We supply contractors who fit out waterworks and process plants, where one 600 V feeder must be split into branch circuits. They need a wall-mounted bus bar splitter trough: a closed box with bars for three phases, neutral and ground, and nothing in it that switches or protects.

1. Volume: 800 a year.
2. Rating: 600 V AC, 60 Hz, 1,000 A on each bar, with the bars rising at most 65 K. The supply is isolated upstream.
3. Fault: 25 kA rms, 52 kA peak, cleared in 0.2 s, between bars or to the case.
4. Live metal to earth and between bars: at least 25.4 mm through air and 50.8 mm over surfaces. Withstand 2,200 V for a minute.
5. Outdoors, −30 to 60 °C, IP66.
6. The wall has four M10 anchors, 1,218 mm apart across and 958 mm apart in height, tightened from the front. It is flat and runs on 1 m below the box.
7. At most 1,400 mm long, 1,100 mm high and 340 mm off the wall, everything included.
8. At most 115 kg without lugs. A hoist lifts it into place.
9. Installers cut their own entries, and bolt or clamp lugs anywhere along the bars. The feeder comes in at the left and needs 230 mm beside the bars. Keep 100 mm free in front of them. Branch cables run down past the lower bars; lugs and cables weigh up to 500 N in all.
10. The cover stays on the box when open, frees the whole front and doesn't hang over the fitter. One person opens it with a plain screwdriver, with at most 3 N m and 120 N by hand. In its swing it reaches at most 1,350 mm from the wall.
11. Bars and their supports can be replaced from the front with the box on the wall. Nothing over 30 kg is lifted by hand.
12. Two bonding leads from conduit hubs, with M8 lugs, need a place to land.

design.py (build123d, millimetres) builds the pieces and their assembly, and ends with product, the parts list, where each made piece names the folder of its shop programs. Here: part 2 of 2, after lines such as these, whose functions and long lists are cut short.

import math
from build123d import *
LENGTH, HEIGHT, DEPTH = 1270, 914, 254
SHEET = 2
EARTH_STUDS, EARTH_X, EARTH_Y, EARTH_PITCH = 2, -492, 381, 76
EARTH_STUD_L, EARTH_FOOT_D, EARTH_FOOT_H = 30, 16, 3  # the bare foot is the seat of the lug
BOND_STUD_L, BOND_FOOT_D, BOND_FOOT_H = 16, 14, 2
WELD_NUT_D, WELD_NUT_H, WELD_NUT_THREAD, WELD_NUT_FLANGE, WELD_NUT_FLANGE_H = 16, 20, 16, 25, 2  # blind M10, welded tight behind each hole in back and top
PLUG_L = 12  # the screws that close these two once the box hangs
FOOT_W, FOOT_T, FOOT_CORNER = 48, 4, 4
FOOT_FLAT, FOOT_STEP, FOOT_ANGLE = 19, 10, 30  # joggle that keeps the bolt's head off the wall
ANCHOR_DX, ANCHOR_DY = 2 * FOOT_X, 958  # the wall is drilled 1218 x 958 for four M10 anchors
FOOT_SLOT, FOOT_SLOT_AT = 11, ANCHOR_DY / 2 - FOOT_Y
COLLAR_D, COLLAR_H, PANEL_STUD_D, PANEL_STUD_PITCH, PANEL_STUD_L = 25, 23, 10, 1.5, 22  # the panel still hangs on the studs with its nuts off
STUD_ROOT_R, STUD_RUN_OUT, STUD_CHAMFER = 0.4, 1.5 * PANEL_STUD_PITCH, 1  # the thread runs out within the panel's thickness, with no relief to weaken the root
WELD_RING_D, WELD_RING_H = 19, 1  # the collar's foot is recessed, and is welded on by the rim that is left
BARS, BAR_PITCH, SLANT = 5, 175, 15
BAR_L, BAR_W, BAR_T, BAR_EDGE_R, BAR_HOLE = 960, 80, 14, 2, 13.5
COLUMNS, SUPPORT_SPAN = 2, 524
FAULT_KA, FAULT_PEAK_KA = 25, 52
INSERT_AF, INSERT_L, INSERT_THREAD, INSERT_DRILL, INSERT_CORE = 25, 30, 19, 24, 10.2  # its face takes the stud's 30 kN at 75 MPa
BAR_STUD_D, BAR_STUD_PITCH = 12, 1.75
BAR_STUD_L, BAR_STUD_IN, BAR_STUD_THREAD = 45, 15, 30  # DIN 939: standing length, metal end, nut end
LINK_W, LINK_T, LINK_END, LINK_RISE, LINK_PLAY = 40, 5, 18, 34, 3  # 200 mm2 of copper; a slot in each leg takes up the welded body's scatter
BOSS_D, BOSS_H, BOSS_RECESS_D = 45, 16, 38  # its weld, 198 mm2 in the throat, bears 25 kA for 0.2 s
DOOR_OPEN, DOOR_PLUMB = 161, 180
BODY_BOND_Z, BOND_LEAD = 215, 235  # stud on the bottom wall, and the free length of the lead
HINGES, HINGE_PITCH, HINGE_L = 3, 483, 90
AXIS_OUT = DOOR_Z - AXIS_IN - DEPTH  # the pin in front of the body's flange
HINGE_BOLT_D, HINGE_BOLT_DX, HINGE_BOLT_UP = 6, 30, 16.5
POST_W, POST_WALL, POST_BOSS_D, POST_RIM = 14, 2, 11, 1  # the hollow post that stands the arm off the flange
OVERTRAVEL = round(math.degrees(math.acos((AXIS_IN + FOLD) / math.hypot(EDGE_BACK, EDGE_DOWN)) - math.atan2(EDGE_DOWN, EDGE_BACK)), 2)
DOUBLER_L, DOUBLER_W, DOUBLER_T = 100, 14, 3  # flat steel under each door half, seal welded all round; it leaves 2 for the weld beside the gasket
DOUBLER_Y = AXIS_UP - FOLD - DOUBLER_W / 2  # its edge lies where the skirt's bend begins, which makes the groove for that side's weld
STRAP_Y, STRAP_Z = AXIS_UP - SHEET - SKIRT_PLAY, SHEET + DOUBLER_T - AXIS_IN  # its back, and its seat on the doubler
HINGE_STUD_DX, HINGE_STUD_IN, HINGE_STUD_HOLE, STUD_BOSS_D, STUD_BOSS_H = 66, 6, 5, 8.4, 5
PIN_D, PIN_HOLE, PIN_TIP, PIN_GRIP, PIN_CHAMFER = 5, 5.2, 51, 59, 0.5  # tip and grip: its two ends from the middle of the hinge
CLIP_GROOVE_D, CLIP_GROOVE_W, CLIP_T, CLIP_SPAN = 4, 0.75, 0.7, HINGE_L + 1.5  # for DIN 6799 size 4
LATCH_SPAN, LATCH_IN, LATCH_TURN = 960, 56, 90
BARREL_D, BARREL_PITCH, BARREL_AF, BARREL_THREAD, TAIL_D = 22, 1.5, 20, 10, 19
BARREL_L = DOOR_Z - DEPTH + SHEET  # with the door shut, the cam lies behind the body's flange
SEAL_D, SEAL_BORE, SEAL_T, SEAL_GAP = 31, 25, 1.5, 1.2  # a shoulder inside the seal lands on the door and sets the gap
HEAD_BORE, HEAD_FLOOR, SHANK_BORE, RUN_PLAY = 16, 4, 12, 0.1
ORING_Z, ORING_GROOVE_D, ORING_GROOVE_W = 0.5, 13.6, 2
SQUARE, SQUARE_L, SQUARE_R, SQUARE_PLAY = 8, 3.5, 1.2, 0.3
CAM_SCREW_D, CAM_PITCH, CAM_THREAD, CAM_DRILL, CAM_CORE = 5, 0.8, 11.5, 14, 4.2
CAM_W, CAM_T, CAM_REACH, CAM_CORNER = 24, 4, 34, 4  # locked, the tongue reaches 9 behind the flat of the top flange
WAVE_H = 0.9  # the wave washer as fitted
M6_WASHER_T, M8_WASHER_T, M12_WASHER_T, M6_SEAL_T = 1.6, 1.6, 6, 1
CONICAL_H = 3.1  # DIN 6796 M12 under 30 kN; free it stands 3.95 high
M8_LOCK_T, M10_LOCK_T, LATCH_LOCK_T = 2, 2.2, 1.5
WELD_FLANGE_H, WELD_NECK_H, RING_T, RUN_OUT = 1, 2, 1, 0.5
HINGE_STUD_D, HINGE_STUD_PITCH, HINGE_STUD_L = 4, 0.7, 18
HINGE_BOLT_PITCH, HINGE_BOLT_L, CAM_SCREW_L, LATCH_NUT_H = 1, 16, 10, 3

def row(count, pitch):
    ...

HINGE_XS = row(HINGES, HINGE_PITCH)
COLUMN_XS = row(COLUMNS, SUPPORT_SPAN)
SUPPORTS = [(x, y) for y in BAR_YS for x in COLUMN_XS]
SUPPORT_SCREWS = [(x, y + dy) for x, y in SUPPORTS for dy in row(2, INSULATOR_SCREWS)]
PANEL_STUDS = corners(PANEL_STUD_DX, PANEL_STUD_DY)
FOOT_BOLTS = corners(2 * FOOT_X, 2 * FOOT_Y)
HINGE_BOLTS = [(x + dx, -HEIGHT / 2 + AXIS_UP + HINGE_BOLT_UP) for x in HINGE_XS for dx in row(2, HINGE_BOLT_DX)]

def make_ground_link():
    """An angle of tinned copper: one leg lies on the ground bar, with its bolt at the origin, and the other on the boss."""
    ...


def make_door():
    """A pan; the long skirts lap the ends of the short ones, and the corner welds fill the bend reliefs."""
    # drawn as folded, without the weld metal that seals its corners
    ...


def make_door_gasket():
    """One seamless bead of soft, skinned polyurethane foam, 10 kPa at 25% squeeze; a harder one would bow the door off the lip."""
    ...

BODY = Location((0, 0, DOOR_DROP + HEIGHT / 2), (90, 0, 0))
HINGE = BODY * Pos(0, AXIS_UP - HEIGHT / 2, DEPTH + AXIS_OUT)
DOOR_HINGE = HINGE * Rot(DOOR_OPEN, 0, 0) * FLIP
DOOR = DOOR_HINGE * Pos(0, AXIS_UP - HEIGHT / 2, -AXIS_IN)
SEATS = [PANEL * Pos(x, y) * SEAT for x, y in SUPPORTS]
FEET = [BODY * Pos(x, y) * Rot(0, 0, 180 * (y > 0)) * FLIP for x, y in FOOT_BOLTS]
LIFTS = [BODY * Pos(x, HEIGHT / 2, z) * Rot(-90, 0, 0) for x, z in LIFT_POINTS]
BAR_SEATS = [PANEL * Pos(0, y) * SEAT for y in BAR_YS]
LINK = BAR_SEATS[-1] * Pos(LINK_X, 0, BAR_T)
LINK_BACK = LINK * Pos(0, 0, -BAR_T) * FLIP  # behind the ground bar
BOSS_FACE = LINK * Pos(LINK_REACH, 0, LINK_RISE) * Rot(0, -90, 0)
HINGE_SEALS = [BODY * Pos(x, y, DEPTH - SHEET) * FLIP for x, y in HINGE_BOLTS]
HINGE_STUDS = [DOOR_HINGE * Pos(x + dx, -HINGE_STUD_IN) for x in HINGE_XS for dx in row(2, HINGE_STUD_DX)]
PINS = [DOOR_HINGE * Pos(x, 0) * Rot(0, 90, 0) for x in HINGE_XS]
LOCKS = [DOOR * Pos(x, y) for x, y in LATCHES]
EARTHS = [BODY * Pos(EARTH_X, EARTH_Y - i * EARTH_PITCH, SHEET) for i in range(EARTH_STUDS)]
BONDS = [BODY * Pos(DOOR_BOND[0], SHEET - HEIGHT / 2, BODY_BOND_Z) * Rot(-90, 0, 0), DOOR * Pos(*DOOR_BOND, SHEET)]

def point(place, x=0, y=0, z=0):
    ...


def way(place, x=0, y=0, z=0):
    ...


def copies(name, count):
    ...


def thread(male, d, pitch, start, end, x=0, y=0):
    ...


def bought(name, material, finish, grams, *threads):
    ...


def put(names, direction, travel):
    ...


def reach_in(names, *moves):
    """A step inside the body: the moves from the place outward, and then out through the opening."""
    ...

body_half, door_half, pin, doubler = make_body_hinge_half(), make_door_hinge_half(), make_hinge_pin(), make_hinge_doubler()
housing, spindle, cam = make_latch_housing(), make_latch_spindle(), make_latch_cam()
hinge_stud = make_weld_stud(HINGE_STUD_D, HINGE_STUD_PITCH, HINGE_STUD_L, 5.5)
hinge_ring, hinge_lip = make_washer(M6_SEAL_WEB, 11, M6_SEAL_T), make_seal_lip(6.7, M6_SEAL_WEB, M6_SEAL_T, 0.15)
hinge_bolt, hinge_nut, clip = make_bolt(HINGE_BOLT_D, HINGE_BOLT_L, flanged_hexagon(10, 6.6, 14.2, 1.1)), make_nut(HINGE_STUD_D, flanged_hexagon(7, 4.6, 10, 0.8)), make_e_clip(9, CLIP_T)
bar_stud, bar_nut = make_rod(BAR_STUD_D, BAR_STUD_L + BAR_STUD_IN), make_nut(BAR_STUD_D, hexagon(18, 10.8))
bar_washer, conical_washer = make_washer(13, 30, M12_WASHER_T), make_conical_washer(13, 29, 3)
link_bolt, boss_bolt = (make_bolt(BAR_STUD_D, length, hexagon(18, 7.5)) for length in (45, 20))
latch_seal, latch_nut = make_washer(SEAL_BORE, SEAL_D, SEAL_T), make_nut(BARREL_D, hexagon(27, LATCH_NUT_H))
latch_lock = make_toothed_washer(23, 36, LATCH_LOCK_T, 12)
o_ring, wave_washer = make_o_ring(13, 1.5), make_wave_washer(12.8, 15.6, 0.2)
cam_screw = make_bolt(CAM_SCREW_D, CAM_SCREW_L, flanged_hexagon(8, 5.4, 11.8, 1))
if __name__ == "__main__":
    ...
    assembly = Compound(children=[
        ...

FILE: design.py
        LINK * make_ground_link(),  # Ground link-1
        *[place * Pos(0, 0, LINK_T) * conical_washer for place in (LINK, BOSS_FACE)],  # Conical washer
        LINK * Pos(0, 0, LINK_T + CONICAL_H) * link_bolt,  # Link bolt-1
        BOSS_FACE * Pos(0, 0, LINK_T + CONICAL_H) * boss_bolt,  # Boss bolt-1
        LINK_BACK * bar_washer,  # Bar washer
        LINK_BACK * Pos(0, 0, M12_WASHER_T) * bar_nut,  # Bar nut
        *[HINGE * Pos(x, 0) * body_half for x in HINGE_XS],  # Body hinge half
        *[place * hinge_ring for place in HINGE_SEALS],  # Hinge seal ring
        *[place * hinge_lip for place in HINGE_SEALS],  # Hinge seal lip
        *[place * Pos(0, 0, M6_SEAL_T) * hinge_bolt for place in HINGE_SEALS],  # Hinge bolt
        DOOR * make_door(),  # Door-1
        DOOR * Pos(0, 0, SHEET) * make_door_gasket(),  # Door gasket-1
        *[DOOR_HINGE * Pos(x, DOUBLER_Y, STRAP_Z - DOUBLER_T) * doubler for x in HINGE_XS],  # Hinge doubler
        *[place * Pos(0, 0, STRAP_Z) * hinge_stud for place in HINGE_STUDS],  # Hinge stud
        *[DOOR_HINGE * Pos(x, 0) * door_half for x in HINGE_XS],  # Door hinge half
        *[place * Pos(0, 0, STUD_BOSS_H) * hinge_nut for place in HINGE_STUDS],  # Hinge nut
        *[place * pin for place in PINS],  # Hinge pin
        *[place * Pos(0, 0, z - CLIP_T / 2) * clip for place in PINS for z in row(2, CLIP_SPAN)],  # Pin clip
        *[place * housing for place in LOCKS],  # Latch housing
        *[place * Pos(0, 0, -SEAL_GAP) * latch_seal for place in LOCKS],  # Latch seal
        *[place * Pos(0, 0, SHEET) * latch_lock for place in LOCKS],  # Latch lock washer
        *[place * Pos(0, 0, SHEET + LATCH_LOCK_T) * latch_nut for place in LOCKS],  # Latch nut
        *[place * spindle for place in LOCKS],  # Latch spindle
        *[place * Pos(0, 0, ORING_Z) * o_ring for place in LOCKS],  # Spindle O-ring
        *[place * Pos(0, 0, HEAD_FLOOR - WAVE_H) * wave_washer for place in LOCKS],  # Wave washer
        *[place * Pos(0, 0, BARREL_L) * Rot(0, 0, 180) * cam for place in LOCKS],  # Latch cam
        *[place * Pos(0, 0, BARREL_L + CAM_T) * cam_screw for place in LOCKS],  # Cam screw
    ])

    FRONT, BACK = way(BODY, z=1), way(BODY, z=-1)
    INSIDE, OUTSIDE, OFF_SEAT = way(DOOR, z=1), way(DOOR, z=-1), way(SEATS[0], z=1)
    GREY = "#aab0ab paint"
    supports, screws, bolts, studs, feet, locks = map(len, (SUPPORTS, SUPPORT_SCREWS, HINGE_BOLTS, PANEL_STUDS, FEET, LOCKS))
    latches = {"left latch": 1, "right latch": 2}
    clinched = {name: [c for c, (x, _) in zip(copies("Clinch nut", screws), SUPPORT_SCREWS) if x == column]
                for name, column in zip(copies("Support channel", COLUMNS), COLUMN_XS)}
    shut, plumb = -DOOR_OPEN, DOOR_PLUMB - DOOR_OPEN
    bars = [*copies("Bus bar", BARS - 1), "Ground bar-1"]
    weld_nuts = copies("Blind weld nut", feet + len(LIFTS))
    foot_nuts, lift_nuts = weld_nuts[:feet], weld_nuts[feet:]

    product = {
        "name": "Bus bar splitter trough, five bars, 600 V 1000 A, wall-mounted",
        "yearly": 800,
        "pieces": {
            "Body wrapper": {"folder": "body_wrapper", "material": "steel DC01", "finish": GREY},
            "Top wall": {"folder": "top_wall", "material": "steel DC01", "finish": GREY},
            "Bottom wall": {"folder": "bottom_wall", "material": "steel DC01", "finish": GREY},
            "Panel stud": {"folder": "panel_stud", "material": "structural steel S355", "finish": GREY,
                           "threads": [thread(True, PANEL_STUD_D, PANEL_STUD_PITCH, COLLAR_H + STUD_RUN_OUT, COLLAR_H + PANEL_STUD_L)]},
            "Mounting foot": {"folder": "mounting_foot", "material": "mild steel S235", "finish": "zinc steel"},
            "Inner panel": {"folder": "inner_panel", "material": "galvanised steel DX51D", "finish": "zinc steel"},
            "Support channel": {"folder": "support_channel", "material": "galvanised steel DX51D", "finish": "zinc steel"},
            "Insulator": {"folder": "insulator", "material": "BMC", "finish": "black plastic"},
            "Insulator insert": {"folder": "insulator_insert", "material": "brass C360", "finish": "brass", "threads": [thread(False, BAR_STUD_D, BAR_STUD_PITCH, 0, -INSERT_THREAD)]},
            "Bus bar": {"folder": "bus_bar", "material": "aluminium 6101-T6", "finish": "tin"},
            "Ground bar": {"folder": "ground_bar", "material": "aluminium 6101-T6", "finish": "tin"},
            "Ground link": {"folder": "ground_link", "material": "copper ETP", "finish": "tin"},
            "Ground boss": {"folder": "ground_boss", "material": "structural steel S355", "finish": GREY, "threads": [thread(False, BAR_STUD_D, BAR_STUD_PITCH, BOSS_H, WELD_RING_H)]},
            "Hinge doubler": {"folder": "hinge_doubler", "material": "mild steel S235", "finish": GREY},
            "Door": {"folder": "door", "material": "steel DC01", "finish": GREY},
            "Door gasket": {"folder": "door_gasket", "material": "foam", "finish": "black foam"},
            "Body hinge half": {"folder": "body_hinge_half", "material": "zinc", "finish": "chrome",
                                "threads": [thread(False, HINGE_BOLT_D, HINGE_BOLT_PITCH, -AXIS_OUT, POST_RIM, x, HINGE_BOLT_UP) for x in row(2, HINGE_BOLT_DX)]},
            "Door hinge half": {"folder": "door_hinge_half", "material": "zinc", "finish": "chrome"},
            "Hinge pin": {"folder": "hinge_pin", "material": "stainless spring steel 301", "finish": "stainless steel"},
            "Latch housing": {"folder": "latch_housing", "material": "zinc", "finish": "chrome", "threads": [thread(True, BARREL_D, BARREL_PITCH, SHEET, BARREL_THREAD)]},
            "Latch spindle": {"folder": "latch_spindle", "material": "brass C360", "finish": "chrome",
                              "threads": [thread(False, CAM_SCREW_D, CAM_PITCH, BARREL_L + SQUARE_L, BARREL_L + SQUARE_L - CAM_THREAD)]},
            "Latch cam": {"folder": "latch_cam", "material": "structural steel S355", "finish": "zinc steel"},
            "Earth stud": bought("earthing weld stud M8 x 30, foot 16 x 3, steel 4.8, copper plated", "mild steel S235", "copper plated steel", 13,
                                 thread(True, 8, 1.25, EARTH_FOOT_H + RUN_OUT, EARTH_STUD_L)),
            "Earth washer": {"bought": "ISO7089 M8", "finish": "copper plated steel"},
            "Earth lock washer": bought("spring lock washer M8, DIN 127 B, 8.1 x 14.8 x 2", "zinc steel", "zinc steel", 1.639),
            "Earth nut": {"bought": "ISO4032 M8", "finish": "copper plated steel"},
            "Bonding stud": bought("earthing weld stud M6 x 16, foot 14 x 2, steel 4.8, copper plated", "mild steel S235", "copper plated steel", 4.9,
                                   thread(True, 6, 1, BOND_FOOT_H + RUN_OUT, BOND_STUD_L)),
            "Hinge stud": bought("weld stud M4 x 18, type PT, stainless A2-70", "stainless steel 304", "stainless steel", 1.5,
                                 thread(True, HINGE_STUD_D, HINGE_STUD_PITCH, WELD_NECK_H, HINGE_STUD_L)),
            "Bonding nut": bought("serrated flange nut M6, class 8, zinc plated, DIN 6923", "steel, class 8", "zinc steel", 3.8, thread(False, 6, 1, 0, 6)),
            "Panel nut": bought("serrated flange nut M10, class 8, zinc plated, DIN 6923", "steel, class 8", "zinc steel", 13.03, thread(False, 10, 1.5, 0, 10)),
            "Foot lock washer": bought("spring lock washer M10, DIN 127 B, 10.2 x 18.1 x 2.2", "zinc steel", "zinc steel", 2.616),
            "Foot bolt": {"bought": "ISO4017 M10x20", "finish": "zinc steel"},
            "Blind weld nut": bought("blind weld nut M10, 16 x 20, flange 25 x 2 with ring projection, watertight, stainless A2", "stainless steel 304", "stainless steel", 26,
                                     thread(False, 10, 1.5, 0, WELD_NUT_THREAD)),
            "Blanking screw": bought("blanking screw M10 x 12, slotted sealing head 20 x 3, polyamide, UV-stabilised", "PA6", "#aab0ab plastic", 2, thread(True, 10, 1.5, 0, -PLUG_L)),
            "Clinch nut": {"bought": "CLINCH M6"},
            "Base washer": {"bought": "ISO7089 M6"},
            "Base lock washer": bought("spring lock washer M6, DIN 127 B, 6.1 x 11.8 x 1.6", "zinc steel", "zinc steel", 0.855),
            "Base screw": {"bought": "ISO4762 M6x25", "finish": "zinc steel"},
            "Bar stud": bought("double-end stud M12 x 45, DIN 939, class 8.8, zinc plated, thread lock", "steel, class 8.8", "zinc steel", 45,
                               thread(True, BAR_STUD_D, BAR_STUD_PITCH, 0, -BAR_STUD_THREAD), thread(True, BAR_STUD_D, BAR_STUD_PITCH, -BAR_STUD_L, -BAR_STUD_L - BAR_STUD_IN)),
            "Bar washer": bought("thick washer M12, DIN 7349, 13 x 30 x 6", "zinc steel", "zinc steel", 27),
            "Conical washer": bought("conical spring washer M12, DIN 6796, 13 x 29 x 3, 34 kN, zinc flake", "spring steel", "zinc steel", 12.2),
            "Bar nut": {"bought": "ISO4032 M12", "finish": "zinc steel"},
            "Link bolt": {"bought": "ISO4017 M12x45", "finish": "zinc steel"},
            "Boss bolt": {"bought": "ISO4017 M12x20", "finish": "zinc steel"},
            "Hinge seal ring": bought("bonded seal M6, 6.7 x 11 x 1, nitrile, 400 bar", "zinc steel", "zinc steel", 0.32),
            "Hinge seal lip": bought("bonded seal M6, 6.7 x 11 x 1, nitrile, 400 bar", "rubber", "black", 0.023),
            "Hinge bolt": bought("hex flange bolt M6 x 16, class 8.8, zinc plated, DIN 6921, thread lock", "steel, class 8.8", "zinc steel", 8,
                                 thread(True, HINGE_BOLT_D, HINGE_BOLT_PITCH, -2 * HINGE_BOLT_PITCH, -HINGE_BOLT_L)),
            "Hinge nut": bought("flange nut M4, smooth, stainless A4-70, thread lock", "stainless steel 316", "stainless steel", 1.46,  # no teeth to cut the casting's plating
                                thread(False, HINGE_STUD_D, HINGE_STUD_PITCH, 0, 4.6)),
            "Pin clip": {"bought": "DIN6799 4", "finish": "stainless steel"},
            "Latch seal": bought("flat sealing washer 25 x 31 x 1.5, EPDM", "rubber EPDM", "black rubber", 0.45),
            "Latch lock washer": bought("toothed lock washer M22, DIN 6797 J, 23 x 36 x 1.5", "zinc steel", "zinc steel", 6.4),  # bites through the paint, and earths the latch
            "Latch nut": bought("thin panel nut M22x1.5, hexagon 27, 3 thick, brass", "brass", "nickel", 7.01, thread(False, BARREL_D, BARREL_PITCH, 0, LATCH_NUT_H)),
            "Spindle O-ring": {"bought": "ORING 13x1.5"},
            "Wave washer": {**bought("wave spring washer for bearing 625, 15.6 x 12.8 x 0.2, 20 N", "spring steel", "bright steel", 0.098), "flexible": True},
            "Cam screw": bought("hex flange bolt M5 x 10, class 8.8, zinc plated, DIN 6921, thread lock", "steel, class 8.8", "zinc steel", 4.2,
                                thread(True, CAM_SCREW_D, CAM_PITCH, -2 * CAM_PITCH, -CAM_SCREW_L)),
        },
        "bodies": {
            "body": ["Body wrapper-1"],
            "door": ["Door-1", "Door gasket-1", "Bonding stud-2", "Bonding nut-2", *[c for name in ("Hinge stud", "Hinge nut") for c in copies(name, bolts)],
                     *[c for name in ("Hinge doubler", "Door hinge half", "Hinge pin") for c in copies(name, HINGES)], *copies("Pin clip", 2 * HINGES),  # the pins turn freely in both halves
                     *[c for name in ("Latch housing", "Latch seal", "Latch lock washer", "Latch nut", "Wave washer") for c in copies(name, locks)]],
            **{latch: [f"{name}-{i}" for name in ("Latch spindle", "Spindle O-ring", "Latch cam", "Cam screw")] for latch, i in latches.items()},
        },
        "joins": [
            *[[c, "Body wrapper-1", "weld"] for c in ("Top wall-1", "Bottom wall-1")],  # continuous seams, ground smooth
            *[[c, "Body wrapper-1", "weld"] for c in (*copies("Panel stud", studs), "Ground boss-1")],  # a 2 mm fillet weld all round, drawn without its bead
            *[[c, wall, "weld"] for wall, nuts in (("Body wrapper-1", foot_nuts), ("Top wall-1", lift_nuts)) for c in nuts],  # ring projection welds, which seal the holes
            *[[c, "Body wrapper-1", "weld"] for c in copies("Earth stud", EARTH_STUDS)],  # with the stud gun, like the bonding studs
            ["Bonding stud-1", "Bottom wall-1", "weld"],
            ["Bonding stud-2", "Door-1", "weld"],
            # A TIG seal weld all round each doubler, with the door clamped on a copper bar: a 1.5 fillet at the ends and toward the gasket, a flare weld in the skirt's bend,
            # kept below the hinge's seat, and a corner weld from outside along the notch; drawn without its bead
            *[[c, "Door-1", "weld"] for c in copies("Hinge doubler", HINGES)],
            *[[c, f"Hinge doubler-{i // 2 + 1}", "weld"] for i, c in enumerate(copies("Hinge stud", bolts))],  # capacitor discharge, all six through the bushes of one jig
            ["Door gasket-1", "Door-1", "glue"],
            *[[c, name, "press"] for name, nuts in clinched.items() for c in nuts],
            *[[a, b, "overmould"] for a, b in zip(copies("Insulator", supports), copies("Insulator insert", supports))],
        ],
        "joints": [
            {"name": "door", "type": "hinge", "on": "body", "moves": "door", "at": point(HINGE), "axis": [1, 0, 0], "range": [shut, plumb + OVERTRAVEL],
             "after": {latch: LATCH_TURN for latch in latches},  # the cams are in the way only within two degrees of shut
             "holds_by": "posed"},  # it swings free on pins that pull out, with no stay: it is lowered by hand and hangs about plumb, short of its stop
            *[{"name": latch, "type": "hinge", "on": "door", "moves": latch, "at": point(LOCKS[i - 1]), "axis": INSIDE, "range": [0, LATCH_TURN],
               "holds_by": [f"Wave washer-{i}", f"Latch spindle-{i}"]} for latch, i in latches.items()],
        ],
        "stops": [
            {"joint": "door", "at": shut, "between": ["Door gasket-1", "Body wrapper-1"]},  # the gasket, drawn at its free height, is squeezed on the lips of all four sides
            {"joint": "door", "at": plumb + OVERTRAVEL, "between": ["Door-1", "Bottom wall-1"]},  # reached only with no wall close behind, and not made to be pushed against
            *[{"joint": latch, "at": at, "between": [f"Latch cam-{i}", f"Latch housing-{i}"]} for latch, i in latches.items() for at in (0, LATCH_TURN)],
        ],
        "drives": [],  # door and latches are worked by hand
        "tools": [],
        # Supply: one feeder of 600 V, 1000 A, fused and isolated upstream, wired on site to the installer's lugs along the bars (from the top: L1, L2, L3, neutral, ground).
        # A fault to the case returns through the boss, the link and the ground bar; the two M8 earth studs take the bonds of conduit hubs.
        # There is no motor, sensor or fan; the only wire that the maker fits bonds the door
        "harnesses": [{
            "name": "Door bond", "after": "Pin clip-1",
            "ends": {"body": {"on": "Bonding stud-1", "by": "ring M6", "at": point(BONDS[0], z=BOND_FOOT_H), "out": way(BONDS[0], x=1), "row": way(BONDS[0], z=1)},
                     "door": {"on": "Bonding stud-2", "by": "ring M6", "at": point(BONDS[1], z=BOND_FOOT_H), "out": way(BONDS[1], x=1), "row": INSIDE}},
            "runs": [["body", BOND_LEAD, point(BONDS[0], 45, -20, 28), point(BONDS[0], 55, -62, 45), point(BONDS[1], 48, 25, 22), "door"]],
            "wires": [["PE", "body.1", "door.1", "6 mm2 green-yellow flex"]],
        }],
        "order": [
            {"put": ["Body wrapper-1"]},
            put([*copies("Panel stud", studs), *copies("Earth stud", EARTH_STUDS)], FRONT, 300),
            *[{"put": [c], "path": [way(BODY, z=10), way(BODY, y=math.copysign(60, y))]} for c, (_, y) in zip(foot_nuts, FOOT_BOLTS)],
            reach_in(["Ground boss-1"], way(BOSS_FACE, z=60)),
            {"group": "bottom", "steps": [{"put": ["Bottom wall-1"]}, put(["Bonding stud-1"], [0, 0, 1], 40)]},
            put(["@bottom"], [0, 0, -1], 60),
            {"group": "top", "steps": [{"put": ["Top wall-1"]}, put(lift_nuts, [0, 0, -1], 40)]},
            put(["@top"], [0, 0, 1], 60),  # the body is welded up and painted here
            put(copies("Blanking screw", len(LIFTS)), [0, 0, 1], 20),
            *[put(copies(name, EARTH_STUDS), FRONT, 300) for name in ("Earth washer", "Earth lock washer", "Earth nut")],
            *[put(copies(name, feet), BACK, 40) for name in ("Mounting foot", "Foot lock washer", "Foot bolt")],  # 40 N m
            put(copies("Body hinge half", HINGES), [0, 0, -1], 40),
            *[{"put": [f"Hinge seal ring-{i + 1}", f"Hinge seal lip-{i + 1}"], "path": [[0, 20, 0], [0, 0, 40], [0, -80, 0]]} for i in range(bolts)],
            {"put": copies("Hinge bolt", bolts), "path": [[0, 20, 0], [0, 0, 40], [0, -80, 0]]},
            {"group": "panel", "steps": [
                {"put": ["Inner panel-1"]},
                *[step for name, nuts in clinched.items() for step in (
                    {"group": f"nuts in {name}", "steps": [{"put": [name]}, put(nuts, BACK, 25)]},
                    put([f"@nuts in {name}"], BACK, 25))],
                *[step for i in range(1, supports + 1) for step in (
                    {"group": f"support {i}", "steps": [{"put": [f"Insulator insert-{i}"]}, put([f"Insulator-{i}"], BACK, 60)]},  # moulded round the insert, not pushed on
                    put([f"@support {i}"], FRONT, 100))],
                *[put(copies(name, screws), FRONT, 110) for name in ("Base washer", "Base lock washer", "Base screw")],
                put(copies("Bar stud", supports), OFF_SEAT, 50),
            ]},
            put(["@panel"], FRONT, 300),  # 27 kg without its bars, held by the two slots
            put(copies("Panel nut", studs), FRONT, 280),  # 25 N m
            reach_in(bars, way(SEATS[0], z=50), way(BODY, x=-40)),
            *[reach_in(copies(name, supports), way(SEATS[0], z=40)) for name in ("Bar washer", "Conical washer", "Bar nut")],  # 70 N m
            reach_in(["Ground link-1"], way(LINK, x=-40, z=10)),
            *[reach_in([c], way(LINK, z=50), way(BODY, x=-20)) for c in (f"Conical washer-{supports + 1}", "Link bolt-1")],
            *[reach_in([f"{name}-{supports + 1}"], way(LINK_BACK, z=35), way(BODY, y=BAR_PITCH / 2)) for name in ("Bar washer", "Bar nut")],
            *[reach_in([c], way(BOSS_FACE, z=50)) for c in (f"Conical washer-{supports + 2}", "Boss bolt-1")],  # both bolts of the link: 70 N m
            {"group": "door", "steps": [
                {"put": ["Door-1"]},
                put(copies("Hinge doubler", HINGES), INSIDE, 30),
                put([*copies("Hinge stud", bolts), "Bonding stud-2"], INSIDE, 30),  # the door is painted once these are on, over the seal welds and the feet of the hinge studs
                put(["Door gasket-1"], INSIDE, 30),
                put(copies("Door hinge half", HINGES), INSIDE, 30),  # bedded in non-setting jointing paste, which fills the stud holes and recesses
                put(copies("Hinge nut", bolts), INSIDE, 20),  # 1.5 N m, with one rod through all three halves to line them up
                *[step for latch, i in latches.items() for step in (
                    {"group": f"{latch} spindle", "steps": [{"put": [f"Latch spindle-{i}"]}, put([f"Spindle O-ring-{i}"], INSIDE, 40)]},
                    {"group": latch, "steps": [{"put": [f"Latch housing-{i}"]}, put([f"Latch seal-{i}"], INSIDE, 40), put([f"Wave washer-{i}"], OUTSIDE, 20), put([f"@{latch} spindle"], OUTSIDE, 50)]},
                    put([f"@{latch}"], OUTSIDE, 40))],
                *[put(copies(name, locks), INSIDE, 40) for name in ("Latch lock washer", "Latch nut", "Latch cam", "Cam screw")],
            ]},
            {"put": ["@door"], "path": [way(DOOR, z=-3), way(DOOR, y=-60)]},
            *[put([c], [-1 if x > 0 else 1, 0, 0], PIN_TIP + PIN_GRIP) for c, x in zip(copies("Hinge pin", HINGES), HINGE_XS)],
            put(copies("Pin clip", 2 * HINGES), INSIDE, 30),
            {"put": ["Bonding nut-1"], "path": [[0, 0, 60], [0, -120, 0]]},
            put(["Bonding nut-2"], INSIDE, 30),
        ],
        "show": [
            {"move": {latch: LATCH_TURN for latch in latches}, "seconds": 0.6},
            {"move": {"door": shut}, "seconds": 2},
            {"move": {latch: 0 for latch in latches}, "seconds": 0.7},
            {"move": {latch: LATCH_TURN for latch in latches}, "seconds": 0.7},
            {"move": {"door": plumb}, "seconds": 2},
        ],
        "carries": [{"on": bars, "newtons": 500}],  # lugs and the cables that hang on them
        "stands": False,
        "mounted": copies("Mounting foot", feet),  # on a wall, which stops the door's free edge 11 degrees before the hinges bind; posts or a rack need a cross rail 850 below the box
        "spec": {
            "volts": 600, "amps": 1000, "hz": 60, "ka": FAULT_KA, "watts_lost": 105, "cooling": "AN", "ip": 66,
            "grams": 103000,  # an estimate with every piece added up, without lugs
            "size": [LENGTH, None, None], "use": "outdoor", "celsius": [-30, 60],
            "mates": [*[[c, "stud M8", point(place, z=EARTH_FOOT_H), FRONT] for c, place in zip(copies("Earth stud", EARTH_STUDS), EARTHS)],
                      *[[c, f"bar {BAR_W}x{BAR_T}", point(place, z=BAR_T / 2), [1, 0, 0]] for c, place in zip(bars, BAR_SEATS)],
                      *[[c, f"wall anchors {ANCHOR_DX:g} x {ANCHOR_DY}", point(place, y=FOOT_SLOT_AT, z=FOOT_STEP + FOOT_T), BACK] for c, place in zip(copies("Mounting foot", feet), FEET)]],
            "swap": {"pull": FRONT, "grip": "Inner panel-1", "release": "the ground link and the bars first, then four panel nuts", "live": False, "tools": True},
            "loads": [{"on": "Bus bar-3", "newtons": round(0.2 * FAULT_PEAK_KA ** 2 * BAR_L / BAR_PITCH), "way": [0, 0, 1]},  # a short circuit; it pushes the next bar as hard the other way
                      *[{"joint": latch, "newton_metres": 3} for latch in latches]],
        },
    }
